Our customers fly model helicopters all day from fields with no mains power, and want to refuel from a can of gasoline.
We need a radio-controlled gasoline model helicopter that carries a small camera.

1. Volume is 150 a year. We are a model-aircraft maker with machining, sheet metal, welding, plastics, composites, casting, printing and finishing, in house or at regular suppliers.
2. It lifts 1.5 kg of fuel and camera in gentle flight. Dry mass is at most 7.2 kg.
3. It uses our bought 25.4 cc two-stroke: 2 kW, 1.6 N m at 12,000 rpm, four M5 base threads on a 40 mm square, M8 crank end, recoil starter.
4. It takes the blades customers stock. Main: 690 mm, 190 g, root 12 mm thick, 5 mm hole, 2,200 rpm at most. Tail: 105 mm, 7 g, root 5 mm, 3 mm hole.
5. Damping in roll and pitch must not depend on sensors or software; yaw may. Main blade pitch reaches at least 10° each way.
6. If the engine stops in the air, the pilot can still land and steer.
7. The engine stops if the radio signal or its supply is lost. A broken power switch must not cut control.
8. It uses standard 40 x 20 mm servos (screws 48 x 10 mm) on 7.4 V, for 30 minutes' flying per charge.
9. The tank holds at least 550 cc.
10. It stands by itself on short grass, full or empty, with the tail blades at least 70 mm off level ground.
11. With the main blades off it fits a case 1,550 x 320 x 520 mm inside.
12. It works in dust, vibration, gasoline and oil, with a silenced exhaust.
13. One side of the body can come off and go back without realigning the engine's drive.

---

**What the brief means in numbers**

1. Mass. I budget 5.8 kg dry. Aluminium plate could bring that to 6.5 kg, so I size for 8 kg with payload, or 78 N. The blades sweep a radius of 91 + 690 = 781 mm, an area of 1.92 m². Ideal hover power is 78 × √(78 / (2 × 1.225 × 1.92)) = 320 W. At 60% efficiency that is about 530 W, against the engine's 2 kW. For manoeuvres I allow 3 g, or 235 N of lift.

2. Rotor speed. The blades' limit asks for a reduction of at least 12,000 / 2,200 = 5.5. I choose 89 / 13 = 6.85, which gives 1,753 rpm and at most 1.6 × 6.85 = 11 N m.

3. Blade pull. A blade of 0.19 kg with its centre near 0.43 m, at 184 rad/s, pulls 2.8 kN. I use 3.4 kN, to cover the grip and some overspeed.

**Getting 2 kW to the rotor**

4. The crank stands upright, 63.75 mm ahead of the main shaft, with the cylinder forward. One spur pair then does the whole reduction. A level crank would need a bevel pair at 1.6 N m. Acetal mitre gears of the tail's size reach an estimated 29 MPa at 0.8 N m, so they would see 58 here, and steel ones would need lubricating.

5. The steel pinion and acetal main gear are module 1.25 and mesh over 15 mm. The tooth force is 1.6 / 0.0081 = about 200 N. I estimate 30 MPa at the gear's roots, shocks included, against 32 for long life, which is too close to settle by estimate. Module 1 with 16 pinion teeth would carry the same force on smaller teeth, at about 37 MPa.

6. One milled block holds both the pinion and the shaft's middle bearing, so most of the mesh force stays out of the frames. The rest goes to the shaft's lower bearing and the clutch's pilot bearing. Two dowels a side bring the block back to its place: one in a round hole, one in a slot.

7. A centrifugal clutch lets the engine idle. A roller freewheel rated at 20 N m sits inside the main gear. The tail's drive gear is bolted to the shaft on the rotor's side of it, so both rotors keep turning if the engine stops. The M4 cross bolt sees 11 / 0.012 = 920 N at each shear plane, or 73 MPa.

**A head that damps itself**

8. Item 5 rules out electronic stabilising in roll and pitch, so a flybar with two paddles teeters under the blade spindle. Mixing arms add its motion to the pilot's.

9. The grips turn on ball bearings, and a thrust bearing takes the blade's pull. The M6 end bolt sees 3,400 / 20.1 = 169 MPa. Steel bushes reach through the grip to the blade root, so the 5 mm bolt works in double shear at 3,400 / (2 × 19.6) = 87 MPa.

10. Three servos move the swashplate through 30 mm arms. At 22° they lift it 30 × sin 22° = 11.2 mm. The mixing arm passes on 22/35 of that to a 32 mm pitch arm, which gives 12 to 13°. The blades' flattening moment is 0.19 × 0.015² × 184² × sin 12° cos 12° = 0.29 N m each, or about 12 N at the swashplate for both. Three servos at 0.6 N m give 60 N.

**A tail that clears the main blades**

11. The tail shaft stands 935 mm behind the main shaft. That leaves 935 − 781 − 140.5 = 13.5 mm between the two discs in plan. At 11 N m the tail must push 11 / 0.935 = 12 N. This bends the 25 x 1 mm aluminium boom at its mount to 12 × 775 / 435 = 21 MPa.

12. A belt at 0.8 N m on a 10 mm radius would pull 80 N and load the boom with preload all the time. I use an 8 x 1 mm aluminium torque tube between mitre gears, at 1,753 × 105 / 23 = 8,000 rpm. With one bearing halfway, its 410 mm spans would whirl at about 7,100 rpm. At the blades' 2,200 rpm the tube would turn at 10,000, so even 359 mm spans, which whirl at about 9,200, would be too long. Two bearings, a third of the tube's length from each end, leave 273 mm spans, which whirl at about 9,200 × (359 / 273)² = 15,900 rpm. Their rubber holders may lower that. Before any machine is released, a run at 10,000 rpm, on a bench motor with all blades off, must show that the rubber is stiff enough.

13. At 30° of pitch each tail blade's flattening moment is 0.007 × 0.0075² × 838² × sin 30° cos 30° = 0.12 N m. On 11 mm pitch arms, both together resist the slider with 2 × 0.12 / (0.011 × cos 30°) = 25 N. The tail servo gives 0.5 / 0.012 × 17 / 23 = 31 N rated and 49 stalled.

**Body, fuel and ground**

14. Two 2 mm aluminium plates, 60 mm apart inside, carry everything. A cast body would need tooling and would hide the gears. Carbon plate would be lighter; aluminium takes reamed dowel holes well and is cut by the same laser as the other sheet parts.

15. The tank passes through both frames, below the shaft and mostly behind it. Its 650 cc of fuel weighs 0.48 kg and moves the centre of mass only about 3 mm. Rubber pads on the skids reach 42 mm behind the shaft. The fin ends 37 mm above the floor, below the tail blades' 81 mm.

**Keeping control when something fails**

16. The battery feeds the receiver through a 15 A fuse and a MOSFET. The model shows their board bare; its circuit must still be drawn. Five stalled servos take 5 × 2.5 = 12.5 A. Two power switches in series, one above the other on the right frame, turn the MOSFET off only when both are closed, so a switch or lead that breaks open leaves the radio on. With one switch, a short in it or its leads would cut the radio. Each of the two has its own leads, and in the clips the two cores that would cut the radio by touching lie outermost, with the other two between them. Before each flight the pilot closes each switch alone: if the radio goes off, the other one has a short. The frames are cut alike, so the left one has a spare opening. The ignition cut-off earths the coil unless it has power, a run signal and a closed stop switch.

**How 150 a year are made**

- Blocks, levers, grips and hub: milled or turned aluminium. They are kept to open pockets and straight bores.
- Shafts, pinion and freewheel sleeve: steel, drilled soft and then ground. The pinion, the sleeve and the shafts' sliding lengths are hardened.
- Frames, bottom plate and vertical fin: laser-cut, with the frames' dowel holes and bearing seats finished on the mill.
- Struts, trays, guides and paddles: sintered nylon, which needs no tool.
- Main and tail drive gears: hobbed acetal. The four mitre gears justify a mould, since a hob can't cut their teeth.
- Tank and canopy: rotational moulding, which suits large hollow shapes in small lots.
- Muffler: turned, milled and sawn aluminium, welded.
- Bought: engine, starter, carburettor, blades, servos, radio, gyro, battery, bearings, ball links and screws.

**Assembly and service**

- Press the bearings into their blocks. Build blocks, engine and clutch onto the right frame.
- Add the elevator servo, tank and radio tray, then close with the left frame.
- Slide the gears in through the frame's window and drop the shaft through them.
- Fit the landing gear and starter, then the finished tail. Wide boom holes set the tail gear's backlash.
- Fit swashplate, head, servos and rods, then intake and muffler.
- Clip the leads inside the frames, clear of the gears. Fuel hose runs from the tank to the carburettor. Canopy and blades go on last.

**Check against the brief**

- 1, volume: met by the choice of processes; cost is not worked out.
- 2, payload: power suffices by calculation; to be tested. Mass: 5.8 to 6.5 kg estimated against 7.2; to be weighed. Camera: its mount isn't in the model yet and must be added, and the balance worked out with it.
- 3 and 4, engine and blades: met; the mount's M5 holes form a 40 mm square, the clutch fits the M8 crank end, the grips take 12 and 5 mm roots on 5 and 3 mm bolts, and the rotor turns at 1,753 rpm against 2,200. The tail's torque tube is to be tested at 10,000 rpm.
- 5, damping: met in principle by the flybar, feel to be tested. Pitch: at least 12° against 10°, met.
- 6, engine failure: both rotors stay coupled; landing to be tested.
- 7, failures: the engine stop is provided by the circuit, to be proved on each machine. Power switch: as wired, neither a break nor one short cuts the radio, but this isn't shown until the board's circuit is drawn and tried.
- 8, servos: 40 x 20 mm, screws 48 x 10 mm apart, 7.4 V, met. Endurance: 2.6 Ah / 3.5 A = about 45 minutes for the servos; to be tested.
- 9, tank: 650 cc against 550, met.
- 10, tail blades: 81 mm against 70, met. Standing: balance to be tested.
- 11, case: 1,375 x 272 x 455 mm in 1,550 x 320 x 520, met with the flybar level and fore and aft, and the tail blades upright.
- 12, dust, vibration and noise: to be tested. Gasoline and oil: the HDPE tank and its NBR seals suit them; the skids' EPDM pads swell in both and must become NBR.
- 13, removable side: met by the dowels for the main gear mesh. The engine's mount has only screws, and the clutch's pilot bearing centres the bell on it; to be tested. The tail mesh is held only by screws and must be checked.

Weak spots still open: the main gear has little strength in hand, and so have the mitre gears at full rudder, with 29 MPa. Both need an endurance run at working heat before release, and wider teeth if they fail it. The gears run open to grit; covers for the frames' gear windows aren't in the model yet and must be added. Aluminium frames cost mass.

design.py (build123d, millimetres) builds the pieces and their assembly, and ends with product, the parts list, where each made piece names the folder of its shop programs. Its other words: bodies: what moves as one, the first standing still; joins: how the copies of a body hold; joints: a tree, each at 0 in the pose drawn; stops: copies that meet at the end of a range; loops: pins that close a linkage; couples: gears, screws, belts and cables; cables: drawn only; order: each copy with the way it comes from, and how far; show: about six seconds of the product at work; yearly: how many are made in a year; spec: the ratings, loads, sizes and flows of such a product; drives: what moves each axis; tools: tool points with their payload. Part 1 of 5:

FILE: design.py
"""The main shaft stands on the origin, the nose points to -y, the machine's left is +x."""

import math
from collections import defaultdict
from functools import cache

from build123d import *


AZIMUTH, TEETER_POSE, SWASH_POSE, TAIL_LEAN, TAKEOFF_TOOTH = 25, 19, 4, 50, 9

# Fits and fastener holes
BEARING_FIT, PRESS, SLIP, PLAY, PRINT_PLAY, LEAD = 0.01, 0.02, 0.03, 0.05, 0.2, 0.3
PITCH = {2: 0.4, 2.5: 0.45, 3: 0.5, 4: 0.7, 5: 0.8, 6: 1, 8: 1.25, 10: 1.5}
CLEAR = {3: 3.2, 4: 4.2, 5: 5.2, 6: 6.2}
PILOT, SMALL_PILOT, PIN_D, PILLAR_THREAD = 2.3, 1.7, 2, 8
DOWEL_L, DOWEL_SLOT, DOWELLED_CLEAR, END_FLOAT = 6, 3, 3.4, 0.1

# Bearings: bore, outside, width, and on flanged ones the flange's diameter and thickness
BEARINGS = {
    "6901": (12, 24, 6), "6800": (10, 19, 5), "688": (8, 16, 5), "6706": (30, 37, 4), "MR105": (5, 10, 3),
    "MF63": (3, 6, 2.5, 7.2, 0.6), "MF84": (4, 8, 3, 9.2, 0.6), "MF106": (6, 10, 3, 11.2, 0.6), "F688": (8, 16, 5, 18, 1.1), "F6701": (12, 18, 4, 19.5, 0.8),
}
THRUSTS = {"F10-18M": (10, 18, 5.5), "F5-10M": (5, 10, 4)}
FLANGE, LEVER_T, LEVER_STACK, PIVOT_SPACER = 0.6, 3.8, 5, 2.5
NOSE_L, PIVOT_NOSE, SHAFT_NOSE, PIVOT_SHIM = 0.5, 4.2, 7.2, 0.2  # noses and shims touch the inner ring of an MF63 or MF106 only

# Link balls, ball links and rods
BALL_D, BALL_H, BALL_THREAD, BALL_STUD = 5, 4.5, 2.5, 3.5
RING_D, RING_T, LINK_L, LINK_SHANK, ROD_SEAT, ROD_D = 8, 2.2, 15, 4.4, 8.5, 2
LUG_T, FORK_W, FORK_R, SOCKET_SEAT = 4, 8, 3, RING_D - PRESS  # the seat is a light press, which leaves the ball free in its socket
BALL_PLAY, BALL_THROAT, FORK_SHANK, FORK_DEEP, STUD_L, STUD_OUT = 0.04, 4.7, 5, 5, 12, 7

# Standard servo: case 40 x 20, holes 48 x 10
SERVO_L, SERVO_W, SERVO_DEEP, SERVO_TOP, SERVO_TAB, SERVO_TAB_L = 40, 20, 28, 7.5, 2.5, 54
SERVO_HOLES, SERVO_SHAFT, HORN_TOP, HORN_R, SERVO_PLATE_T = (48, 10), 10, 12, 12, 8.5

# Frames
FRAME_X, FRAME_T, FRAME_Z0, FRAME_Z1 = 30, 2, 66, 283
FRAME_OUT = FRAME_X + FRAME_T
FRAME_OUTLINE = [(-205, FRAME_Z0, 3), (78, FRAME_Z0, 8), (110, 98, 10), (116, 160, 10), (143, 166, 6), (156, 200, 8), (156, 246, 8), (125, 254, 20), (90, 287, 8), (48, FRAME_Z1), (-120, FRAME_Z1, 30), (-172, 272, 10), (-205, 215, 20)]
ENGINE_WINDOW = [(-172, 82, 6), (-21, 82, 6), (-21, 175, 6), (-172, 175, 6)]
GEAR_WINDOW = [(-59, 193, 3), (-26, 193, 3), (-17, 182, 3), (21, 182, 3), (30, 193, 3), (62, 193, 3), (62, 224, 3), (25, 224, 3), (17, 228.5, 3), (-14, 228.5, 3), (-22, 224, 3), (-59, 224, 3)]  # the main gears slide out through it
LIGHT_WINDOWS = [[(-120, 186, 4), (-72, 186, 4), (-72, 223, 4), (-120, 223, 4)], [(-36, 245, 4), (-4, 245, 4), (-4, 268, 4), (-36, 268, 4)]]
BLOCK_Z, BLOCK_T, BLOCK_Y, BLOCK_SCREW_Y = (172, 274), 9, 15, 10
STRUT_Y, STRUT_MOUNT, STRUT_SCREW_X, STRUT_MOUNT_SCREW_Y = (-191, 51), (20, 9), 20, 6
BOTTOM_X, BOTTOM_Y = 35, (-205, 70)
BRACE_FOOT, CRANK_PIVOT, LEVER_PIVOT = (103, 106), (-50, 255), (10, 255)
BOOM_SPACERS, MESH_HOLE = [(y, z) for y in (84, 142) for z in (203, 241)], 3.8  # the wide holes set the tail gear's backlash
CANOPY_POSTS, POST_X, POST_D = [(-186, 147), (29, 255)], 53, 8
SWITCH_AT, UPPER_SWITCH_Z, SWITCH_HOLE = (76, 258), 275, (19.2, 12.9)
CYCLIC_SERVO, ELEVATOR_SERVO, THROTTLE_SERVO, TAIL_SERVO, INNER_SERVO_X = (-128, 255), (-72, 255), (-140, 199), (132, 181), 1  # shafts
TRAY_SCREWS, SERVO_MOUNT_SCREWS, GUIDE_SCREWS = [(-198, 156), (-181, 189), (-198, 189)], [(-99, 273), (-90, 273)], [(50, 273), (58, 273)]

# Landing gear
SKID_X, SKID_Z, SKID_D, SKID_END, SKID_BEND_Y, SKID_R, SKID_ANGLE, SKID_TIP = 120, 10, 10, 80, -214, 60, 28, 20
STRUT_W, STRUT_T, STRUT_SWEEP, STRUT_FLAT, STRUT_EYE, STRUT_BOSS = 20, 9, 10, 42, 16, 11
STOP_D, STOP_L, STOP_Y = 20, 25, (-189, 17)

# Canopy sections: y, half width, bottom, widest line, top, fullness above and below
CANOPY_WALL, WELL_D = 1.6, 11
CANOPY = [(-398, 4, 138, 143, 148, 2, 2), (-395, 11, 131, 143, 156, 2, 2), (-388, 18, 124, 143, 165, 2.1, 2.1), (-375, 26, 115, 145, 177, 2.2, 2.1), (-345, 38, 101, 152, 200, 2.3, 2.2),
          (-292, 51, 82, 163, 235, 2.5, 2.4), (-240, 57, 68, 174, 264, 2.8, 2.6), (-200, 60, 62, 183, 282, 3.2, 2.7), (-160, 60, 60, 192, 296, 3.7, 2.8), (-110, 60.5, 60, 203, 306, 4.2, 3),
          (-40, 60.5, 60, 218, 316, 4.4, 3), (62, 59, 60, 236, 322, 4.4, 3)]
CANOPY_SIDE = [(-420, 40), (-250, 40), (-224, 85, 10), (-168, 88, 6), (-165, 160, 6.5), (-107, 164, 30), (58, 242, 25), (58, 287, 22), (-30, 303, 80), (-108, 312), (-420, 312)]
CANOPY_THROAT = [(-43, 80), (-43, -106, 28), (43, -106, 28), (43, 80)]
CANOPY_VENT = [(0, -350, 7), (21, -321, 5), (10, -313, 4), (0, -323, 3), (-10, -313, 4), (-21, -321, 5)]

# Gears: module and teeth
MAIN_MODULE, PINION_TEETH, MAIN_TEETH, PINION_SHIFT = 1.25, 13, 89, 0.3  # the main gear is shifted as far the other way
TAIL_MODULE, TAIL_TEETH, TAKEOFF_TEETH, BACKLASH = 1, 105, 23, 0.1
ENGINE_Y, TAKEOFF_Y = -MAIN_MODULE * (PINION_TEETH + MAIN_TEETH) / 2, TAIL_MODULE * (TAIL_TEETH + TAKEOFF_TEETH) / 2
MAIN_GEAR_Z, MAIN_GEAR_W, TAIL_GEAR_Z, TAIL_GEAR_W = 207, 15, 196, 9
GEAR_WEB, TAIL_GEAR_WEB, GEAR_RIM, GEAR_HOLE, GEAR_SCREW_R = 4, (4, 7), 6.5, 22, 20
SLEEVE_Z, SLEEVE_D, LOWER_BOLT_Z, FREEWHEEL, FREEWHEEL_HUB_D = 184, 16, 189.5, (16, 22, 16), 32  # roller clutch HF1616
BEVEL_MODULE, BEVEL_TEETH, BEVEL_TOE, BEVEL_BACK, BEVEL_BACKLASH, BEVEL_PIN = 1.5, 15, 7.25, 13.4, 0.12, 2
TUBE_BEVEL_SEATS, TUBE_BEVEL_END, TUBE_BEVEL_CORE, TUBE_L, TUBE_PIN, BEVEL_SPAN = (15, 29.5), 40, 6, 819, 9, 14
FREEWHEEL_FIT, SLEEVE_RELIEF, SLEEVE_FLANGE, BOLT_FLAT = 0.03, (15.4, 0.9), 1.5, 10  # the fit is R6, for a drawn cup in aluminium
FREEWHEEL_BUSH, BUSH_PROUD, BUSH_PLAY = 3.5, 0.5, 0.06
FREEWHEEL_Z = TAIL_GEAR_Z + TAIL_GEAR_WEB[1] + END_FLOAT
FREEWHEEL_SEAT = FREEWHEEL_Z + FREEWHEEL_BUSH
FREEWHEEL_TOP = FREEWHEEL_SEAT + FREEWHEEL[2] + FREEWHEEL_BUSH
SLEEVE_SHOULDER = FREEWHEEL_TOP + END_FLOAT

# Engine, clutch, intake and exhaust
ENGINE_Z, CYLINDER_Z, PORT_Y, INTAKE_X, EXHAUST_X, FAN_Z, FAN_R = 80, 118, -122, -32, 40, (146, 171), 50
ENGINE_BOLT, MOUNT_L, MOUNT_SCREW_Y, STARTER_BOLT = (20, 20), 80, (-32, 0, 32), (12, 33)
STARTER_D, STARTER_Z, STARTER_VENTS, PRIMER_D = 84, 24, 18, 17
CLUTCH_Z, CLUTCH_D, CLUTCH_T, CLUTCH_PILOT, LINER_D, BELL_D, BELL_Z, BELL_TOP = 175, 50, 8, 5, 53, 56, 174, 200
PINION_Z, CLUTCH_BLOCK_Z, CLUTCH_BLOCK_T, PINION_SCREW, PINION_RELIEF, PINION_SHANK = (206.5, 222.5), 229, 7.8, 8.5, 6.2, 13.5
CARB_X, THROTTLE_X, THROTTLE_FACE, THROTTLE_R, THROTTLE_RANGE, INTAKE_BOLT = (-46, -80), -62, 22, 12, 37.5, 17
FILTER_D, FILTER_BAND_D, INTAKE_L, INTAKE_FLOOR, FILTER_BAND, FILTER_COVER_L, FILTER_SCREW_R, INTAKE_GROOVE = 58, 70, 26, 6, 11, 20, 17, (19, 22, 1)
FILTER_SLEEVE, EXHAUST_GASKET, BOLT_SLEEVE, SLEEVE_WALL, SPRING_WASHER = (11, 45), 1, 10, 2.3, (5.3, 11, 1.25)
MUFFLER_X, MUFFLER_D, MUFFLER_WALL, MUFFLER_Y, BAND_W, BAND_T, EXHAUST_D, EXHAUST_BOLT = 95, 45, 1, (-222, 94), 18, 2.5, 14, 13
OUTLET_D, OUTLET_L, BAFFLE_Y, BAFFLE_T, BAFFLE_HOLES = 14, 30, 40, 2, (3, 10, 13)
STAY_Y, STAY_T, STAY_BEND, STAY_EYE, STAY_EDGE, STAY_SCREWS = 112, 2, 3, (18, 26), 6, [(102, 135), (102, 147)]

# Tank
TANK = [(-7, 89, 9), (78, 89, 9), (97, 166, 9), (-7, 166, 9)]
TANK_X, TANK_WALL, TANK_EDGE, EDGING_T = 54, 2.5, 7, 2
NIPPLE_X, PICKUP_Z, VENT_Y = 41, 104, 75

# Main rotor
SHAFT_D, SHAFT_Z, HUB_BOLT_Z, COLLAR = 12, (172, 389), 380, (22, 9)
MAST_D, MAST_Z = 11.96, 294  # above the collar the shaft is ground down, so that the 12 bore of the GE12C slides on it
SWASH_Z, WASHOUT_Z, FLYBAR_Z, SPINDLE_Z = 320, 353, 402, 435
SWASH_R, SWASH_INNER_R, SWASH_BALL, SWASH_SEAT, CRANK_ARM, SERVO_RANGE = 40, 26, (18, 22, 7, 10), -5, 30, 35  # 22 deg of servo give 12 of collective, the rest is for cyclic
ARM_RELIEF, ARM_RELIEF_H = 2, 4  # the fixed ring's arms are cut back below, where a link swings in under its ball
GUIDE_Y, GUIDE_SLOT, GUIDE_PIN = 50, (295, 344), 18
HUB_Z, HUB_BARREL, HUB_U, HUB_V, HUB_TOP, HUB_WINDOW, GUIDE_PIN_AT = 372, (24, 22), 10.4, 10, 449, (13, 22.2), (7.5, 6.8)
BUTTON_D, BUTTON_H, DAMPER_D, DAMPER_L, SPINDLE_D = 36, 6, 16, 7, 10
BUTTON_PIN = 4.8  # keys the button against the palm that brakes the rotor
BUTTON_RECESS, SPINDLE_THREAD, GRIP_NECK, GRIP_TIP, SEESAW_BORE, SWASH_ARM_T = (6.5, 3), 12, 15, 11, 4.6, 7
GRIP_U, GRIP_D, GRIP_FLAT, GRIP_SEAT, GRIP_FORK, BLADE_BOLT, GRIP_ARM_SCREWS = 24, 26, 12, 52, 70, 91, (36, 45)
SPINDLE_HALF = GRIP_SEAT + BEARINGS["6800"][2] + 1 + THRUSTS["F10-18M"][2]
BLADE_L, BLADE_CHORD, BLADE_T, BLADE_NOSE, BLADE_ROOT, BLADE_ROOT_R, BLADE_BLEND = 690, 60, 8.4, 18, 12, 15, (20, 75)
BLADE_HEEL, BLADE_BUSH, TAIL_BUSH = 17, (8, 11, 1), (5, 7, 0.7)  # bushes: diameter, flange, its thickness
SEESAW_D, SEESAW_U, SEESAW_V, TEETER_RANGE = 14, 6, 22, 20
MIXER_SPACER, MIXER_PIVOT, MIXER_LONG, MIXER_SHORT, PITCH_ARM = 11.3, 14, 35, 22, 32
MIXER_U = SEESAW_U + MIXER_SPACER + FLANGE
FLYBAR_D, FLYBAR_L, CAGE_V, CAGE_T, CAGE_U, CAGE_BAR, CAGE_FLAT = 4, 570, 41, 7, 30, 6, 2.5
PADDLE_V, PADDLE_L, PADDLE_CHORD, PADDLE_T, PADDLE_NOSE = 260, 88, 57, 8.5, 17
PADDLE_THREAD = FLYBAR_L / 2 - PADDLE_V + 1.5
WEIGHT_D, WEIGHT_L, WEIGHT_X, PADDLE_HOLLOW = 4, 80, 11.5, [(-4, 3, 1), (-16, 2.4), (-29, 0.9, 0.6)]
WASHOUT_BASE, WASHOUT_IN, WASHOUT_OUT = (22, 12), SWASH_INNER_R, 33
WASHOUT_V = WASHOUT_BASE[0] / 2 + PIVOT_SPACER + FLANGE

# Boom and tail
BOOM_Z, BOOM_D, BOOM_WALL, BOOM_L, TAIL_Y, TUBE_D = 222, 25, 1, 810, 935, 8
BOOM_Y = (TAKEOFF_Y + TAIL_Y - BOOM_L) / 2
BOOM_KEY, TUBE_BEARING_IN, MOUNT_END, MOUNT_BOLT_Y, MOUNT_BOLT_Z, MOUNT_BOSS, MOUNT_GAP = 22, 273, 160, (112, 153), 19, 5.5, 0.3
HOUSING_X, HOUSING_LUG, HOUSING_NOSE = 11, 4, 7.5
TAKEOFF_Z, TAKEOFF_PIN_Z, TAIL_SHAFT_D, TAIL_PLATE_T, TAIL_SHAFT_X = 186, 192.5, 6, 3, (-65, 17)
TAIL_PLATE_X = BEVEL_SPAN + FLANGE
CASE_Y, CASE_BLOCK_Y, CASE_SCREW, CASE_BOLT, CASE_ARM_Z, TAIL_SPACER_Y = -62, -34, (-22, 5), (-55, 18.5), (-TAIL_PLATE_X, -9), 18  # from the tail shaft
CASE_DOWELS = (-17.5, -27)
TAIL_HUB_X, SLIDER_X, YOKE_X, SLIDER_L = -59, -28, -34, 22
SLIDER_STEM = TAIL_PLATE_X + PIVOT_SPACER + FLANGE + LEVER_T / 2 - BALL_H
TAIL_GRIP_B, TAIL_GRIP_D, TAIL_GRIP_FLAT, TAIL_GRIP_FORK, TAIL_BLADE_BOLT, TAIL_PITCH_ARM = 7, 15, 6.8, 25, 35.5, 11
TAIL_GRIP_NECK, TAIL_GRIP_TIP, TAIL_HUB_THREAD, CASE_SLIT, CASE_PAD = 8, 6.5, 6.5, (3.4, 16), 15.6
TAIL_BLADE_L, TAIL_CHORD, TAIL_BLADE_T, TAIL_ROOT = 105, 30, 3.6, 5
TAIL_CRANK_IN, TAIL_CRANK_OUT, TAIL_SERVO_RANGE, PUSHROD_SLEEVE = 17, 23, 20, 736
ROD_GUIDE_Y, ROD_GUIDE_R, CLAMP_Y, CLAMP_W, CLAMP_X, CLAMP_SCREW_X, BRACE_HEAD_Z = (310, 505, 690), 30.5, 724, 14, 24, 17, -11
BRACE_D, BRACE_END, BRACE_TAB, BRACE_SEAT, BRIDGE_Y = 6, 30, 4, 15, 406
FIN_T = 1.5
FIN = [(-50, 10, 8), (-56, -22, 20), (33, -186, 4), (43, -183, 4), (11, -32, 20), (25, -10, 8), (25, 10, 8), (6, 40, 5), (-8, 40, 5)]
FIN_WINDOWS = [[(-41, -34, 3), (2, -34, 3), (16, -104, 3), (-3, -104, 3)], [(3, -115, 3), (19, -115, 3), (30, -164, 2)], [(-24, 16, 2), (12, 16, 2), (2, 33, 2), (-6, 33, 2)]]
STABILISER, STABILISER_WINDOW = [(24, -14, 10), (68, 16, 5), (68, 36, 4), (20, 24, 10)], [(27, -2, 2), (61, 20, 2), (61, 27, 2), (27, 18, 2)]

# Radio
TRAY_Z, TRAY_Y, TRAY_T, DECK_Z, DECK_Y = 152, (-306, -193), 2.5, 185, (-312, -175)
BATTERY, RECEIVER, GYRO, CUT_OFF = (34, 100, 18), (28, 44, 14), (26, 26, 12), (24, 34, 12)
BOARD, BOARD_HOLES, BOARD_Y, BOARD_POST, SHELF, SHELF_Y = (46, 36, 1.6), (38, 28), -226, 4, (28, 44), 119
SHELF_Z, SHELF_SCREWS, BATTERY_Y, RECEIVER_Y, CUT_OFF_Y, STRAP_Y = 248, (8, 17), -250, -288, -232, -282
PLUG, PLUG_PITCH, SOCKET_DEEP, LEAD_D, CORE_D, POWER_D, HOSE_D = (2.5, 8, 14), 3.6, 6, 1.2, 1.6, 2.4, 5
LOOM_Z, CLIP_Y = 240, (-100, 38)
BOARD_RADIUS, BOARD_SCREW, XT30_PITCH, XH_PITCH = 2, 2.7, 5, 2.5
BOARD_SOCKETS = {"battery": (18, 0), "upper switch": (-11, 13), "lower switch": (-11, 5), "receiver": (-18, 0)}


# ---------------------------------------------------------------- drawing aids

X, Y, Z = Vector(1, 0, 0), Vector(0, 1, 0), Vector(0, 0, 1)
SIDES = (1, -1)


def polar(radius, angle):
    return radius * math.cos(math.radians(angle)), radius * math.sin(math.radians(angle))


def across(x):
    """The plane at x on which (y, z) are drawn."""
    return Plane.YZ.offset(x)


def station(y):
    """The plane at y on which (x, z) are drawn; it faces the nose."""
    return Plane.XZ.offset(-y)


def closed(runs):
    """A face from corners given as (point), (start, end) or (start, middle, end), joined by lines."""
    edges = []
    for run, following in zip(runs, runs[1:] + runs[:1]):
        if len(run) > 1:
            edges.append(Edge.make_three_point_arc(*run) if len(run) == 3 else Edge.make_line(*run))
        if (following[0] - run[-1]).length > 1e-6:
            edges.append(Edge.make_line(run[-1], following[0]))
    face = Face(Wire(edges))
    return face if face.normal_at().Z > 0 else -face


def outline(corners):
    """A polygon of corners (x, y), (x, y, fillet) or (x, y, -chamfer)."""
    points, runs = [Vector(c[0], c[1]) for c in corners], []
    for k, corner in enumerate(corners):
        size, here = corner[2] if len(corner) > 2 else 0, points[k]
        back, on = (points[k - 1] - here).normalized(), (points[(k + 1) % len(points)] - here).normalized()
        half = math.acos(max(-1, min(1, back.dot(on)))) / 2
        if size > 0:
            leg = size / math.tan(half)
            runs.append((here + back * leg, here + (back + on).normalized() * (size / math.sin(half) - size), here + on * leg))
        else:
            runs.append((here - back * size, here - on * size) if size else (here,))
    return closed(runs)


def lever(eyes):
    """The outline of a belt laid anticlockwise round circles (x, y, radius); a negative radius is a hollow."""
    normals = []
    for a, b in zip(eyes, eyes[1:] + eyes[:1]):
        normals.append(math.atan2(b[1] - a[1], b[0] - a[0]) - math.acos((a[2] - b[2]) / math.hypot(b[0] - a[0], b[1] - a[1])))
    runs = []
    for k, (x, y, r) in enumerate(eyes):
        start, end = normals[k - 1], normals[k]
        turn = (end - start) % math.tau if r >= 0 else -((start - end) % math.tau)
        runs.append(tuple(Vector(x + r * math.cos(start + turn * f), y + r * math.sin(start + turn * f)) for f in ((0, 0.5, 1) if r else (0,))))
    return closed(runs)


def oblong(x0, x1, y0, y1, r=0):
    return outline([(x0, y0, r), (x1, y0, r), (x1, y1, r), (x0, y1, r)])


def disc(x, y, d):
    return Face(Wire.make_circle(d / 2, Plane((x, y, 0))))


def mirrored(half):
    """The corners of one half, and those of the other half across x = 0."""
    return half + [(-c[0], *c[1:]) for c in reversed(half)]


def slab(face, start, end, along="z", mode=Mode.ADD):
    """Extrudes a face drawn in (y, z), (x, z) or (x, y) from start to end along x, y or z."""
    plane, way = {"x": (across(start), X), "y": (station(start), Y), "z": (Plane.XY.offset(start), Z)}[along]
    extrude(plane * face, end - start, dir=way, mode=mode)


def turned(corners, at=(0, 0, 0), along=Z, mode=Mode.ADD):
    """Revolves corners (radius, height) about an axis."""
    revolve(Plane(at, z_dir=along).location * (Plane.XZ * outline(corners)), Axis(at, along), mode=mode)


def post(at, along, d, length, mode=Mode.ADD):
    with Locations(Plane(at, z_dir=along)):
        Cylinder(d / 2, length, align=(Align.CENTER, Align.CENTER, Align.MIN), mode=mode)


def holes(places, along, d, depth):
    """Holes that start at the places and run along a direction."""
    with Locations(*[Plane(at, z_dir=along) for at in places]):
        Cylinder(d / 2, depth, align=(Align.CENTER, Align.CENTER, Align.MIN), mode=Mode.SUBTRACT)


def tapped(places, along, size, depth):
    """Blind threads, with the core hole three pitches deeper."""
    holes(places, along, size, depth)
    holes(places, along, size - PITCH[size], depth + 3 * PITCH[size])


def seat(at, along, d, depth, through=False):
    """A bore for a fit, with its lead-in."""
    far = [(d / 2, depth - LEAD), (d / 2 + LEAD, depth)] if through else [(d / 2, depth)]
    turned([(0, 0), (d / 2 + LEAD, 0), (d / 2, LEAD), *far, (0, depth)], at, along, Mode.SUBTRACT)


def bush(bore, outside, length, edge=0):
    with BuildPart() as part:
        turned([(bore / 2, 0), (outside / 2, 0, -edge), (outside / 2, length, -edge), (bore / 2, length)])
    return part.part


def tip_radius(module, teeth, shift=0):
    return module * (teeth / 2 + 1 + shift)


def flank(module, teeth, backlash, shift=0, depths=(2.25, 1, 0)):
    """Radius and half angle of an involute tooth, so many modules under its tip."""
    pitch, pressure = module * teeth / 2, math.radians(20)
    base, thick = pitch * math.cos(pressure), module * (math.pi / 2 + 2 * shift * math.tan(pressure)) - backlash
    roll = lambda r: math.tan(math.acos(min(base / r, 1))) - math.acos(min(base / r, 1))
    return [(r, math.degrees(thick / 2 / pitch + roll(pitch) - roll(r))) for r in (tip_radius(module, teeth, shift) - depth * module for depth in depths)]


def spur(module, teeth, shift=0):
    """Each flank is an arc from the tip down through the working depth, and a line from there to the root."""
    root, *side = flank(module, teeth, BACKLASH, shift, (2.25, 1.6, 0.9, 0))
    return closed([tuple(Vector(*polar(r, k * 360 / teeth + s * half)) for r, half in run[::-s]) for k in range(teeth) for s in (-1, 1) for run in ([root], side)[::-s]])


def aerofoil(plane, chord, thick, nose, tail):
    """A symmetric four-digit section whose leading edge lies at -nose."""
    shape = lambda t: 5 * thick * (0.2969 * t ** 0.5 - 0.126 * t - 0.3516 * t ** 2 + 0.2843 * t ** 3 - 0.1036 * t ** 4) + t ** 3 * tail / 2
    points = [Vector((k / 10) ** 2 * chord - nose, math.copysign(shape((k / 10) ** 2), -k)) for k in range(-10, 11)]
    return plane * Face(Wire([Edge.make_spline(points, parameters=list(range(len(points)))), Edge.make_line(points[-1], points[0])]))


def solve(miss, low, high):
    """The value between low and high at which miss() is zero."""
    for _ in range(50):
        middle = (low + high) / 2
        low, high = (middle, high) if (miss(middle) > 0) == (miss(low) > 0) else (low, middle)
    return low


# ---------------------------------------------------------------- canopy and landing gear

def canopy_point(row, angle):
    """A point of a section: a superellipse above its widest line, and another below."""
    (y, half, bottom, mid, top, above, below), (c, s) = row, polar(1, angle)
    power = above if s > 0 else below
    reach = (abs(c) ** power + abs(s) ** power) ** (-1 / power)
    return Vector(half * c * reach, y, mid + (top - mid if s > 0 else mid - bottom) * s * reach)


def even(rows, count=30):
    """Rows at steps that grow from the first to the last, on curves that pass through the given ones without overshooting."""
    steps = [math.hypot(b[0] - a[0], b[4] - a[4]) for a, b in zip(rows, rows[1:])]
    rates = [[(v - u) / h for u, v in zip(a, b)] for a, b, h in zip(rows, rows[1:], steps)]
    slopes = [rates[0], *([2 * p * q / (p + q) if p * q > 0 else 0 for p, q in zip(a, b)] for a, b in zip(rates, rates[1:])), rates[-1]]
    out = []
    for i in range(count):
        s, k = sum(steps) * (i / (count - 1)) ** 1.4, 0
        while k < len(steps) - 1 and s > steps[k]:
            s, k = s - steps[k], k + 1
        t, h = s / steps[k], steps[k]
        out.append([(1 + 2 * t) * (1 - t) ** 2 * a + t * (1 - t) ** 2 * h * p + t * t * (3 - 2 * t) * b + t * t * (t - 1) * h * q for a, b, p, q in zip(rows[k], rows[k + 1], slopes[k], slopes[k + 1])])
    return out


@cache
def canopy_body(wall):
    """Lofted through sections; those of the inside are set in along the surface's normal."""
    rows, sections = even(CANOPY), []
    for k in range(wall > 0, len(rows)):
        points = []
        for angle in (n * 360 / 28 - 90 for n in range(28)):
            around = canopy_point(rows[k], angle + 1) - canopy_point(rows[k], angle - 1)
            normal = (canopy_point(rows[min(k + 1, len(rows) - 1)], angle) - canopy_point(rows[max(k - 1, 0)], angle)).cross(around).normalized()
            points.append(canopy_point(rows[k], angle) - Vector(normal.X, 0, normal.Z) * (wall / (1 - normal.Y ** 2)))
        sections.append(Wire([Edge.make_spline(points, periodic=True, parameters=list(range(29)))]))
    return Solid.make_loft(sections)


@cache
def canopy_skin(wall):
    """The closed moulding's outside, or its inside, with a well for each screw head."""
    with BuildPart() as part:
        add(canopy_body(wall))
        for side in SIDES:
            for y, z in CANOPY_POSTS:
                floor, r = POST_X + CANOPY_WALL - wall, WELL_D / 2 + wall
                turned([(0, 0), (r, 0, 1 + wall), (r, 20), (0, 20)], (side * floor, y, z), X * side, Mode.SUBTRACT)
    return part.part


def make_canopy():
    with BuildPart() as part:
        add(canopy_skin(0))
        add(canopy_skin(CANOPY_WALL), mode=Mode.SUBTRACT)
        slab(outline(CANOPY_SIDE), -80, 80, "x", Mode.INTERSECT)
        slab(outline(CANOPY_THROAT), 280, 330, mode=Mode.SUBTRACT)
        slab(outline(CANOPY_VENT), 170, 260, mode=Mode.SUBTRACT)
        for side in SIDES:
            holes([(side * POST_X, y, z) for y, z in CANOPY_POSTS], X * side, 3.4, CANOPY_WALL)
    return part.part


STRUT_TOP = FRAME_Z0 - FRAME_T


def make_strut():
    """An arch whose feet are swept toward -y."""
    under = STRUT_TOP - STRUT_T
    with BuildPart() as part:
        arch = [(Vector(SKID_X + 4, SKID_Z + 3), Vector(89, 51), Vector(STRUT_FLAT, STRUT_TOP)), (Vector(-STRUT_FLAT, STRUT_TOP), Vector(-89, 51), Vector(-SKID_X - 4, SKID_Z + 3)),
                (Vector(-SKID_X + 3, SKID_Z + 1), Vector(-84, 43.5), Vector(-STRUT_FLAT, under)), (Vector(STRUT_FLAT, under), Vector(84, 43.5), Vector(SKID_X - 3, SKID_Z + 1))]
        slab(closed(arch), -STRUT_W - STRUT_SWEEP, STRUT_W, "y")
        half = STRUT_W / 2
        slab(outline([(-STRUT_SWEEP - half + 2, 0), (-STRUT_SWEEP + half - 2, 0), (-STRUT_SWEEP + half - 2, SKID_Z + 6), (half, under), (half, STRUT_TOP), (-half, STRUT_TOP), (-half, under), (-STRUT_SWEEP - half + 2, SKID_Z + 6)]), -150, 150, "x", Mode.INTERSECT)
        for side in SIDES:
            at = Vector(side * SKID_X, -STRUT_SWEEP - half, SKID_Z)
            turned([(0, 0), (STRUT_EYE / 2, 0, -1), (STRUT_EYE / 2, STRUT_W, -1), (0, STRUT_W)], at, Y)
            seat(at, Y, SKID_D + PRINT_PLAY, STRUT_W, through=True)
            eye = Vector(side * SKID_X, -STRUT_SWEEP, SKID_Z)
            post(eye + X * side * 6, X * side, 7, STRUT_BOSS - 6)
            holes([eye], X * side, 3 - PITCH[3], 12)  # sintered at the core size, then tapped M3
        holes([(side * STRUT_SCREW_X, 0, under) for side in SIDES], Z, 3.4, STRUT_T)
    return part.part


def skid_path():
    """Where the bend ends, and the way the tip points."""
    way = Vector(0, *polar(1, 180 - SKID_ANGLE))
    return Vector(0, SKID_BEND_Y - SKID_R * way.Z, SKID_R * (1 + way.Y)), way


def make_skid():
    bend_end, way = skid_path()
    with BuildPart() as part:
        with BuildLine() as path:
            Line((0, SKID_END, 0), (0, SKID_BEND_Y, 0))
            TangentArc((0, SKID_BEND_Y, 0), bend_end, tangent=-Y)
            Line(bend_end, bend_end + way * SKID_TIP)
        with BuildSketch(station(SKID_END)):
            Circle(SKID_D / 2)
            Circle(SKID_D / 2 - 1, mode=Mode.SUBTRACT)
        sweep(path=path.line)
    return part.part


def make_skid_cap():
    plug = (SKID_D - 2 - PRINT_PLAY) / 2
    with BuildPart() as part:
        turned([(0, -6), (plug, -6, -0.5), (plug, 0), (SKID_D / 2, 0), (SKID_D / 2, 3, 2), (0, 3)])
    return part.part


def make_skid_stop():
    return bush(SKID_D - 0.6, STOP_D, STOP_L)


# ---------------------------------------------------------------- blades and paddles

def blade(length, chord, thick, nose, root, root_r, heel, blend, hole, edge):
    """Along x from its bolt, leading edge toward -y: a thick section at the root, clipped flat, runs out into the wing."""
    start, end = blend
    with BuildPart() as part:
        stub = [aerofoil(across(x), 4 * root_r, 1.3 * root, 1.5 * root_r, edge) for x in (-heel - 1, start)]
        wing = [aerofoil(across(x), chord, thick, nose, edge) for x in (end, length + 1)]
        loft(stub + wing, ruled=True)
        plan = [(-heel, -root_r, root_r - 0.1), (start, -root_r, 40), (end + 4, -nose - 0.6), (length, -nose - 0.6, 3), (length, chord - nose + 0.6, 3), (end + 4, chord - nose + 0.6), (0.8 * start, root_r, 20), (-heel, root_r, root_r - 0.1)]
        slab(outline(plan), -root / 2, root / 2, mode=Mode.INTERSECT)
        holes([(0, 0, -root)], Z, hole, 2 * root)
    return part.part


def make_main_blade():
    return blade(BLADE_L, BLADE_CHORD, BLADE_T, BLADE_NOSE, BLADE_ROOT, BLADE_ROOT_R, BLADE_HEEL, BLADE_BLEND, 5 + PLAY, 1)


def make_tail_blade():
    return blade(TAIL_BLADE_L, TAIL_CHORD, TAIL_BLADE_T, 9, TAIL_ROOT, 8, 8, (10, 30), 3 + PLAY, 0.9)


def cheek_bush(bolt, sizes, length):
    """Reaches through a grip's cheek to the blade's root, so that the bolt works in shear; its flange stands on z = 0."""
    (d, flange, thick), bore = sizes, (bolt + SLIP) / 2
    with BuildPart() as part:
        turned([(bore, -length), (d / 2, -length, -0.2), (d / 2, 0), (flange / 2, 0), (flange / 2, thick), (bore, thick)])
    return part.part


def make_blade_bush():
    return cheek_bush(5, BLADE_BUSH, GRIP_FLAT - BLADE_ROOT / 2)


def make_tail_blade_bush():
    return cheek_bush(3, TAIL_BUSH, TAIL_GRIP_FLAT - TAIL_ROOT / 2)


WEIGHT_Y = 2


def make_paddle():
    """Along y from its inner end, leading edge toward +x. A weight in the nose and a hollow behind bring its centre of mass onto the flybar."""
    with BuildPart() as part:
        extrude(aerofoil(Plane((0, 0, 0), -X, Y), PADDLE_CHORD, PADDLE_T, PADDLE_NOSE, 1), PADDLE_L, dir=Y)
        tail = PADDLE_NOSE - PADDLE_CHORD - 1
        slab(outline([(PADDLE_NOSE + 1, 0, 6), (PADDLE_NOSE + 1, PADDLE_L, 4), (tail, PADDLE_L - 4, 3), (tail, 12, 4), (-8, 0)]), -9, 9, mode=Mode.INTERSECT)
        holes([(0, 0, 0)], Y, FLYBAR_D - PITCH[FLYBAR_D], PADDLE_THREAD + 3 * PITCH[FLYBAR_D])  # sintered at the core size, then tapped M4
        holes([(WEIGHT_X, 0, 0)], Y, WEIGHT_D + PRINT_PLAY, WEIGHT_Y + WEIGHT_L)
        slab(outline(PADDLE_HOLLOW + [(x, -z, *r) for x, z, *r in reversed(PADDLE_HOLLOW)]), 0, WEIGHT_Y + WEIGHT_L, "y", Mode.SUBTRACT)
    return part.part


def make_paddle_weight():
    """The rotor's spin presses it onto the floor of its bore."""
    return wire_rod(WEIGHT_D, WEIGHT_L)


# ---------------------------------------------------------------- frames and what stands between them

def servo_points(shaft, along):
    """The middle of a servo's case and its four screws, in the plane of its tabs; along points from the case to the shaft."""
    (y, z), (a, b) = shaft, along
    y, z = y - a * SERVO_SHAFT, z - b * SERVO_SHAFT
    return (y, z), [(y + (a * i * SERVO_HOLES[0] + b * j * SERVO_HOLES[1]) / 2, z + (b * i * SERVO_HOLES[0] + a * j * SERVO_HOLES[1]) / 2) for i in SIDES for j in SIDES]


def servo_window(y, z, upright=False):
    a, b = ((SERVO_L + 1.2) / 2, (SERVO_W + 1.2) / 2)[::-1 if upright else 1]
    return oblong(y - a, y + a, z - b, z + b, 1.6)


def grown(corners, by):
    return offset(outline(corners), by, mode=Mode.PRIVATE).face()


BLOCK_SCREWS = [[(s * BLOCK_SCREW_Y, z + BLOCK_T / 2) for s in SIDES] for z in BLOCK_Z]
BLOCK_DOWELS = [(0, z + BLOCK_T / 2) for z in BLOCK_Z]
CLUTCH_BLOCK_DOWELS = [(y, CLUTCH_BLOCK_Z + CLUTCH_BLOCK_T / 2) for y in (ENGINE_Y, 0)]
CLUTCH_BLOCK_SCREWS = [(y + s * BLOCK_SCREW_Y, z) for y, z in CLUTCH_BLOCK_DOWELS for s in SIDES]
ENGINE_MOUNT_SCREWS = [(ENGINE_Y + y, (FRAME_Z0 + ENGINE_Z) / 2) for y in MOUNT_SCREW_Y]
STRUT_MOUNT_SCREWS = [(y + s * STRUT_MOUNT_SCREW_Y, FRAME_Z0 + STRUT_MOUNT[1] / 2) for y in STRUT_Y for s in SIDES]
SERVO_SITES = [(CYCLIC_SERVO, (1, 0)), (THROTTLE_SERVO, (0, -1))]
ROCKER_PANELS = [oblong(SWITCH_AT[0] - SWITCH_HOLE[0] / 2, SWITCH_AT[0] + SWITCH_HOLE[0] / 2, z - SWITCH_HOLE[1] / 2, z + SWITCH_HOLE[1] / 2, 0.55) for z in (SWITCH_AT[1], UPPER_SWITCH_Z)]


def dowel_slot():
    """The clutch block's rear dowel places it."""
    (y, z), play = CLUTCH_BLOCK_DOWELS[0], (DOWEL_SLOT - PIN_D) / 2
    return lever([(y + s * play, z, (PIN_D + PRESS) / 2) for s in SIDES])


def make_side_frame():
    screws = [*sum(BLOCK_SCREWS, []), *ENGINE_MOUNT_SCREWS, *STRUT_MOUNT_SCREWS, *CANOPY_POSTS, *TRAY_SCREWS, *SERVO_MOUNT_SCREWS, *GUIDE_SCREWS, *STAY_SCREWS, BRACE_FOOT, CRANK_PIVOT]
    windows = [outline(ENGINE_WINDOW), outline(GEAR_WINDOW), *map(outline, LIGHT_WINDOWS), grown(TANK, EDGING_T), *ROCKER_PANELS]
    for shaft, along in SERVO_SITES:
        middle, tabs = servo_points(shaft, along)
        windows.append(servo_window(*middle, upright=bool(along[1])))
        screws += tabs
    with BuildPart() as part:
        slab(outline(FRAME_OUTLINE), 0, FRAME_T, "x")
        for window in windows:
            slab(window, 0, FRAME_T, "x", Mode.SUBTRACT)
        holes([(0, y, z) for y, z in screws], X, CLEAR[3], FRAME_T)
        holes([(0, y, z) for y, z in BOOM_SPACERS], X, MESH_HOLE, FRAME_T)
        holes([(0, *LEVER_PIVOT)], X, BEARINGS["MF63"][1] - BEARING_FIT, FRAME_T)
        holes([(0, y, z) for y, z in CLUTCH_BLOCK_SCREWS], X, DOWELLED_CLEAR, FRAME_T)
        holes([(0, y, z) for y, z in BLOCK_DOWELS + CLUTCH_BLOCK_DOWELS[1:]], X, PIN_D + PRESS, FRAME_T)
        slab(dowel_slot(), 0, FRAME_T, "x", Mode.SUBTRACT)
    return part.part


def corners_of(x, y):
    return [(i * x, j * y) for i in SIDES for j in SIDES]


def make_bottom_plate():
    front, rear = BOTTOM_Y
    with BuildPart() as part:
        slab(oblong(-BOTTOM_X, BOTTOM_X, front, rear, 6), 0, FRAME_T)
        for y0, y1 in ((-172, -114), (-16, 34)):
            slab(oblong(-22, 22, y0, y1, 8), 0, FRAME_T, mode=Mode.SUBTRACT)
        holes([(0, ENGINE_Y, 0)], Z, 36, FRAME_T)
        holes([(x, ENGINE_Y + y, 0) for x, y in corners_of(*STARTER_BOLT)], Z, CLEAR[4], FRAME_T)
        holes([(s * STRUT_SCREW_X, y, 0) for s in SIDES for y in STRUT_Y], Z, CLEAR[3], FRAME_T)
    return part.part


def end_threads(ys, z, depth=7):
    """M3 threads for the frame screws, in both ends of a block."""
    for side in SIDES:
        tapped([(side * FRAME_X, y, z) for y in ys], X * -side, 3, depth)


def block_body(height, axes):
    """A block between the frames: beside each of its axes, a dowel and two screws in both ends."""
    slab(oblong(-FRAME_X, FRAME_X, min(axes) - BLOCK_Y, max(axes) + BLOCK_Y, 2), 0, height)
    for y in axes:
        for side in SIDES:
            slab(oblong(side * 19.5 - 4, side * 19.5 + 4, y - 5.5, y + 5.5, 3.5), 0, height, mode=Mode.SUBTRACT)
            holes([(side * FRAME_X, y, height / 2)], X * -side, PIN_D - PRESS, DOWEL_L - 1)
        end_threads([y + s * BLOCK_SCREW_Y for s in SIDES], height / 2)


def make_bearing_block():
    _, outside, width = BEARINGS["6901"]
    with BuildPart() as part:
        block_body(BLOCK_T, [0])
        seat((0, 0, BLOCK_T), -Z, outside - BEARING_FIT, width)
        holes([(0, 0, 0)], Z, outside - 4, BLOCK_T)
    return part.part


def make_clutch_block():
    _, outside, width = BEARINGS["6901"]
    with BuildPart() as part:
        block_body(CLUTCH_BLOCK_T, [ENGINE_Y, 0])
        seat((0, ENGINE_Y, 0), Z, BEARINGS["F688"][1] - BEARING_FIT, CLUTCH_BLOCK_T, through=True)
        seat((0, 0, 0), Z, outside - BEARING_FIT, width)
        holes([(0, 0, 0)], Z, outside - 4, CLUTCH_BLOCK_T)
        slab(oblong(-24, 24, ENGINE_Y + BLOCK_Y, -BLOCK_Y - 2, 8), 0, CLUTCH_BLOCK_T, mode=Mode.SUBTRACT)
    return part.part


def make_engine_mount():
    height = ENGINE_Z - FRAME_Z0
    with BuildPart() as part:
        slab(oblong(-FRAME_X, FRAME_X, -MOUNT_L / 2, MOUNT_L / 2, 3), 0, height)
        slab(oblong(-14, 14, -26, 26, 10), 0, height, mode=Mode.SUBTRACT)
        bolts = [(x, y, 0) for x, y in corners_of(*ENGINE_BOLT)]
        holes(bolts, Z, CLEAR[5], height)
        holes(bolts, Z, 9.5, 6)
        holes([(x, y, 0) for x, y in corners_of(*STARTER_BOLT)], Z, 4, height)
        end_threads(MOUNT_SCREW_Y, height / 2)
    return part.part


def make_strut_mount():
    width, height = STRUT_MOUNT
    with BuildPart() as part:
        half = [(FRAME_X, -width / 2, 1), (FRAME_X, width / 2, 1), (15, width / 2, 3), (11, 4, 4)]
        slab(outline(mirrored([(11, -4, 4), (15, -width / 2, 3)] + half)), 0, height)
        holes([(s * STRUT_SCREW_X, 0, 0) for s in SIDES], Z, 3, height)
        end_threads([s * STRUT_MOUNT_SCREW_Y for s in SIDES], height / 2)
    return part.part


def pillar(d, length):
    """A round spacer with an M3 thread in each end."""
    turned([(0, 0), (d / 2, 0, -LEAD), (d / 2, length, -LEAD), (0, length)])
    tapped([(0, 0, 0)], Z, 3, PILLAR_THREAD)
    tapped([(0, 0, length)], -Z, 3, PILLAR_THREAD)


def make_frame_spacer():
    with BuildPart() as part:
        pillar(6, 2 * FRAME_X)
    return part.part


def make_canopy_post():
    with BuildPart() as part:
        pillar(POST_D, POST_X - FRAME_OUT)
    return part.part


def frame_pilots(screws):
    for side in SIDES:
        holes([(side * FRAME_X, y, z) for y, z in screws], X * -side, PILOT, 9)


def make_radio_tray():
    tray, deck = TRAY_Z - TRAY_T, DECK_Z - TRAY_T
    with BuildPart() as part:
        slab(outline(mirrored([(20, TRAY_Y[0], 5), (20, -225, 10), (FRAME_X, -207), (FRAME_X, TRAY_Y[1])])), tray, TRAY_Z)
        slab(outline(mirrored([(20, DECK_Y[0], 3), (20, -250), (24, -245), (24, -213), (FRAME_X, -207), (FRAME_X, DECK_Y[1])])), deck, DECK_Z)
        for side in SIDES:
            x0, x1 = sorted((side * 20, side * FRAME_X))
            slab(outline([(-207, tray), (TRAY_Y[1], tray), (DECK_Y[1], deck), (DECK_Y[1], DECK_Z + 8, 3), (-203, DECK_Z + 8, 3), (-207, DECK_Z)]), x0, x1, "x")
            x0, x1 = sorted((side * 18, side * 20))
            slab(outline([(-272, TRAY_Z), (-200, TRAY_Z), (-200, deck), (DECK_Y[0] + 4, deck), (-272, deck - 8)]), x0, x1, "x")
        for x, y in corners_of(BOARD_HOLES[0] / 2, BOARD_HOLES[1] / 2):
            post((x, BOARD_Y + y, DECK_Z), Z, 5.5, BOARD_POST)
            holes([(x, BOARD_Y + y, DECK_Z + BOARD_POST)], -Z, SMALL_PILOT, 5.6)
        slab(oblong(-14, 14, -260, -183, 4), deck, DECK_Z, mode=Mode.SUBTRACT)
        frame_pilots(TRAY_SCREWS)
    return part.part


def servo_legs(shaft, top):
    """Two legs that hang from above and take the tabs of a servo between the frames."""
    (y, z), tabs = servo_points(shaft, (1, 0))
    for s in SIDES:
        y0, y1 = sorted((y + s * (SERVO_L / 2 + 0.3), y + s * SERVO_TAB_L / 2))
        slab(oblong(y0, y1, z - SERVO_W / 2, top), INNER_SERVO_X, INNER_SERVO_X + 8, "x")
    holes([(INNER_SERVO_X, *tab) for tab in tabs], X, PILOT, 8)


def make_servo_mount():
    (y, z), (y0, bar_z), (y1, _) = servo_points(ELEVATOR_SERVO, (1, 0))[0], *SERVO_MOUNT_SCREWS
    with BuildPart() as part:
        slab(oblong(y0 - 4, y1 + 4, bar_z - 4, bar_z + 4, 3), -FRAME_X, FRAME_X, "x")
        slab(oblong(y - SERVO_TAB_L / 2, y + SERVO_TAB_L / 2, z + SERVO_W / 2 + 0.5, bar_z + 1), INNER_SERVO_X, INNER_SERVO_X + 8, "x")
        servo_legs(ELEVATOR_SERVO, bar_z)
        frame_pilots(SERVO_MOUNT_SCREWS)
    return part.part


def make_servo_plate():
    """Takes a servo's screws behind the frame"""
    middle, tabs = servo_points((0, 0), (1, 0))
    with BuildPart() as part:
        slab(oblong(middle[0] - 29, middle[0] + 29, -13, 13, 3), -SERVO_PLATE_T, 0)
        slab(servo_window(*middle), -SERVO_PLATE_T, 0, mode=Mode.SUBTRACT)
        holes([(*tab, 0) for tab in tabs], -Z, PILOT, SERVO_PLATE_T)
    return part.part


def make_swash_guide():
    (y0, z), (y1, _), (low, high) = *GUIDE_SCREWS, GUIDE_SLOT
    with BuildPart() as part:
        slab(oblong(y0 - 3.5, y1 + 3.5, z - 4, z + 4, 2), -FRAME_X, FRAME_X, "x")
        slab(outline(mirrored([(14, z), (5.5, low - 6, 20), (5, high + 4, 4)])), GUIDE_Y, GUIDE_Y + 4, "y")
        slab(outline([(GUIDE_Y + 3, z), (y1 + 3, z), (y1 + 3, z + 4), (GUIDE_Y + 3, low - 2)]), -1.5, 1.5, "x")
        slab(oblong(-1.7, 1.7, low, high, 1.6), GUIDE_Y, GUIDE_Y + 4, "y", Mode.SUBTRACT)
        frame_pilots(GUIDE_SCREWS)
    return part.part


def make_gyro_shelf():
    with BuildPart() as part:
        slab(oblong(-SHELF[0] / 2, SHELF[0] / 2, -SHELF[1] / 2, SHELF[1] / 2, 4), 0, FRAME_T)
        holes([(x, y, 0) for x, y in corners_of(*SHELF_SCREWS)], Z, 2.4, FRAME_T)
    return part.part


# ---------------------------------------------------------------- tank, intake and exhaust

def tank_body(inset):
    with BuildPart() as part:
        slab(grown(TANK, -inset) if inset else outline(TANK), inset - TANK_X, TANK_X - inset, "x")
        ends = part.faces().sort_by(Axis.X)
        fillet(ends[0].edges() + ends[-1].edges(), TANK_EDGE - inset)
    return part.part


PICKUP, VENT, FILLER = Vector(-NIPPLE_X, TANK[0][0], PICKUP_Z), *(Vector(side * NIPPLE_X, VENT_Y, TANK[-1][1]) for side in (-1, 1))
NIPPLE_D, NIPPLE_HOLE, GROMMET_T = 7, 9, 1.5


def make_tank():
    with BuildPart() as part:
        add(tank_body(0))
        add(tank_body(TANK_WALL), mode=Mode.SUBTRACT)
        holes([PICKUP], Y, NIPPLE_HOLE, TANK_WALL + 1)
        holes([VENT, FILLER], -Z, NIPPLE_HOLE, TANK_WALL + 1)
    return part.part


def make_tank_edging_left():
    """Its flange lies behind the frame, on x = 0; its lip is squeezed between tank and window."""
    with BuildPart() as part:
        slab(grown(TANK, EDGING_T + 2), -2, 0, "x")
        slab(grown(TANK, EDGING_T), 0, FRAME_T + 1, "x")
        slab(grown(TANK, -0.6), -2, FRAME_T + 1, "x", Mode.SUBTRACT)
    return part.part


def make_tank_edging_right():
    with BuildPart() as part:
        add(mirror(make_tank_edging_left(), Plane.YZ, mode=Mode.PRIVATE))
    return part.part


def make_intake_bell():
    r = FILTER_D / 2
    with BuildPart() as part:
        turned([(8, 0), (24, 0, -0.5), (24, 5), (r, 10), (r, INTAKE_L), (r - 1, INTAKE_L), (r - 1, INTAKE_L + 3, -LEAD), (r - 2.5, INTAKE_L + 3), (r - 2.5, 11), (22, INTAKE_FLOOR + 0.5), (22, INTAKE_FLOOR), (8, INTAKE_FLOOR)])
        start, end, deep = INTAKE_GROOVE
        turned([(r - deep, start), (r, start), (r, end), (r - deep, end)], mode=Mode.SUBTRACT)
        holes([(s * INTAKE_BOLT, 0, 0) for s in SIDES], Z, CLEAR[5], INTAKE_FLOOR)
        holes([(0, s * FILTER_SCREW_R, 0) for s in SIDES], Z, 4, INTAKE_FLOOR)
    return part.part


def make_filter_cover():
    r = FILTER_D / 2
    with BuildPart() as part:
        turned([(0, FILTER_COVER_L), (r, FILTER_COVER_L, 2.5), (r, 0), (r - 1, 0), (r - 1, -3, -LEAD), (r - 2.5, -3), (r - 2.5, FILTER_COVER_L - 2), (0, FILTER_COVER_L - 2)])
        holes([(0, s * FILTER_SCREW_R, FILTER_COVER_L) for s in SIDES], -Z, CLEAR[4], 2)
        for k in range(16):
            out = Vector(*polar(1, k * 22.5))
            holes([out * r + Z * (5.5 + 6 * (k % 2))], -out, 6, 4)
    return part.part

def make_filter_spacer():
    """Carries the pull of a cover screw"""
    return tube(6, 0.8, INTAKE_L + FILTER_BAND + FILTER_COVER_L - 2 - INTAKE_FLOOR)


HEADER_FACE, HEADER_PAD = EXHAUST_X + EXHAUST_GASKET - MUFFLER_X, MUFFLER_D / 2 + BAND_T
HEADER_SEAT = HEADER_PAD - 2 * SPRING_WASHER[2]


def make_exhaust_header():
    """About the muffler's axis, which is z; the engine lies toward -x."""
    face, half = HEADER_FACE, EXHAUST_BOLT + BOLT_SLEEVE / 2 + 2.5
    with BuildPart() as part:
        slab(lever([(face + 1, -half + 1, 1), (-22, -half - 6, -6), (0, 0, HEADER_PAD), (HEADER_PAD - 1, -half + 1, 1), (HEADER_PAD - 1, half - 1, 1), (0, 0, HEADER_PAD), (-22, half + 6, -6), (face + 1, half - 1, 1)]), -BAND_W / 2, BAND_W / 2)
        holes([(0, 0, -BAND_W / 2)], Z, MUFFLER_D + 0.1, BAND_W)
        holes([(face, 0, 0)], X, EXHAUST_D, -face)
        holes([(face, s * EXHAUST_BOLT, 0) for s in SIDES], X, BOLT_SLEEVE + 0.1, HEADER_PAD - face)
        holes([(HEADER_PAD, s * EXHAUST_BOLT, 0) for s in SIDES], -X, SPRING_WASHER[1] + 1, HEADER_PAD - HEADER_SEAT)
    return part.part


def make_bolt_sleeve():
    """Welded in at both ends: it carries the bolt's pull across the can, and keeps the gas in."""
    return tube(BOLT_SLEEVE, SLEEVE_WALL, HEADER_SEAT - HEADER_FACE)


def make_muffler_tube():
    r = MUFFLER_D / 2
    with BuildPart() as part:
        turned([(r - MUFFLER_WALL, MUFFLER_Y[0] - PORT_Y), (r, MUFFLER_Y[0] - PORT_Y), (r, MUFFLER_Y[1] - PORT_Y), (r - MUFFLER_WALL, MUFFLER_Y[1] - PORT_Y)])
        holes([(0, 0, 0)], -X, EXHAUST_D, r + 1)
        holes([(-r, s * EXHAUST_BOLT, 0) for s in SIDES], X, BOLT_SLEEVE + 0.1, 2 * r)
    return part.part


def make_muffler_cap():
    r, plug = MUFFLER_D / 2, MUFFLER_D / 2 - MUFFLER_WALL - PLAY
    with BuildPart() as part:
        turned([(0, 7), (r, 7, 5), (r, 0), (plug, 0), (plug, -4, -LEAD), (plug - 1.5, -4), (plug - 1.5, 4, 1), (0, 4)])
    return part.part


def make_muffler_outlet():
    r, plug = MUFFLER_D / 2, MUFFLER_D / 2 - MUFFLER_WALL - PLAY
    with BuildPart() as part:
        turned([(5, OUTLET_L), (OUTLET_D / 2, OUTLET_L, -0.5), (OUTLET_D / 2, 12, 3), (r, 6, 3), (r, 0), (plug, 0), (plug, -4, -LEAD), (plug - 1.5, -4), (plug - 1.5, 3), (5, 8)])
    return part.part


def make_baffle():
    """Parts the can into two chambers."""
    count, d, radius = BAFFLE_HOLES
    with BuildPart() as part:
        post((0, 0, 0), Z, MUFFLER_D - 2 * MUFFLER_WALL - 0.2, BAFFLE_T)
        holes([(*polar(radius, 360 / count * k), 0) for k in range(count)], Z, d, BAFFLE_T)
    return part.part


STAY_HOLES = [(z - CYLINDER_Z, STAY_Y - y) for y, z in STAY_SCREWS]
STAY_FOOT, STAY_SPAN, STAY_TOE = FRAME_OUT - MUFFLER_X, (STAY_HOLES[0][0] - STAY_EDGE, STAY_HOLES[1][0] + STAY_EDGE), STAY_HOLES[0][1] + STAY_EDGE - 1


def stay_web(end):
    """The flat of the muffler's stay, from its eye to x = end."""
    (low, high), knee = STAY_SPAN, STAY_FOOT + STAY_BEND + STAY_T + 6
    return lever([(0, 0, STAY_EYE[1] / 2), (knee, high, 0), (knee, low, 0)]) + oblong(end, knee, low, high) - disc(0, 0, STAY_EYE[0])


def make_muffler_stay():
    """Carries the outlet in a grommet, in which the hot can is free to grow; its foot is bent toward +z."""
    x, outer = STAY_FOOT, STAY_BEND + STAY_T
    with BuildPart() as part:
        slab(stay_web(x + outer + 1), 0, STAY_T)
        slab(outline([(x, STAY_TOE), (x, 0, outer), (x + outer + 1, 0), (x + outer + 1, STAY_T), (x + STAY_T, STAY_T, STAY_BEND), (x + STAY_T, STAY_TOE)]), *STAY_SPAN, "y")
        holes([(x, y, z) for y, z in STAY_HOLES], X, CLEAR[3] + 0.2, STAY_T)
    return part.part
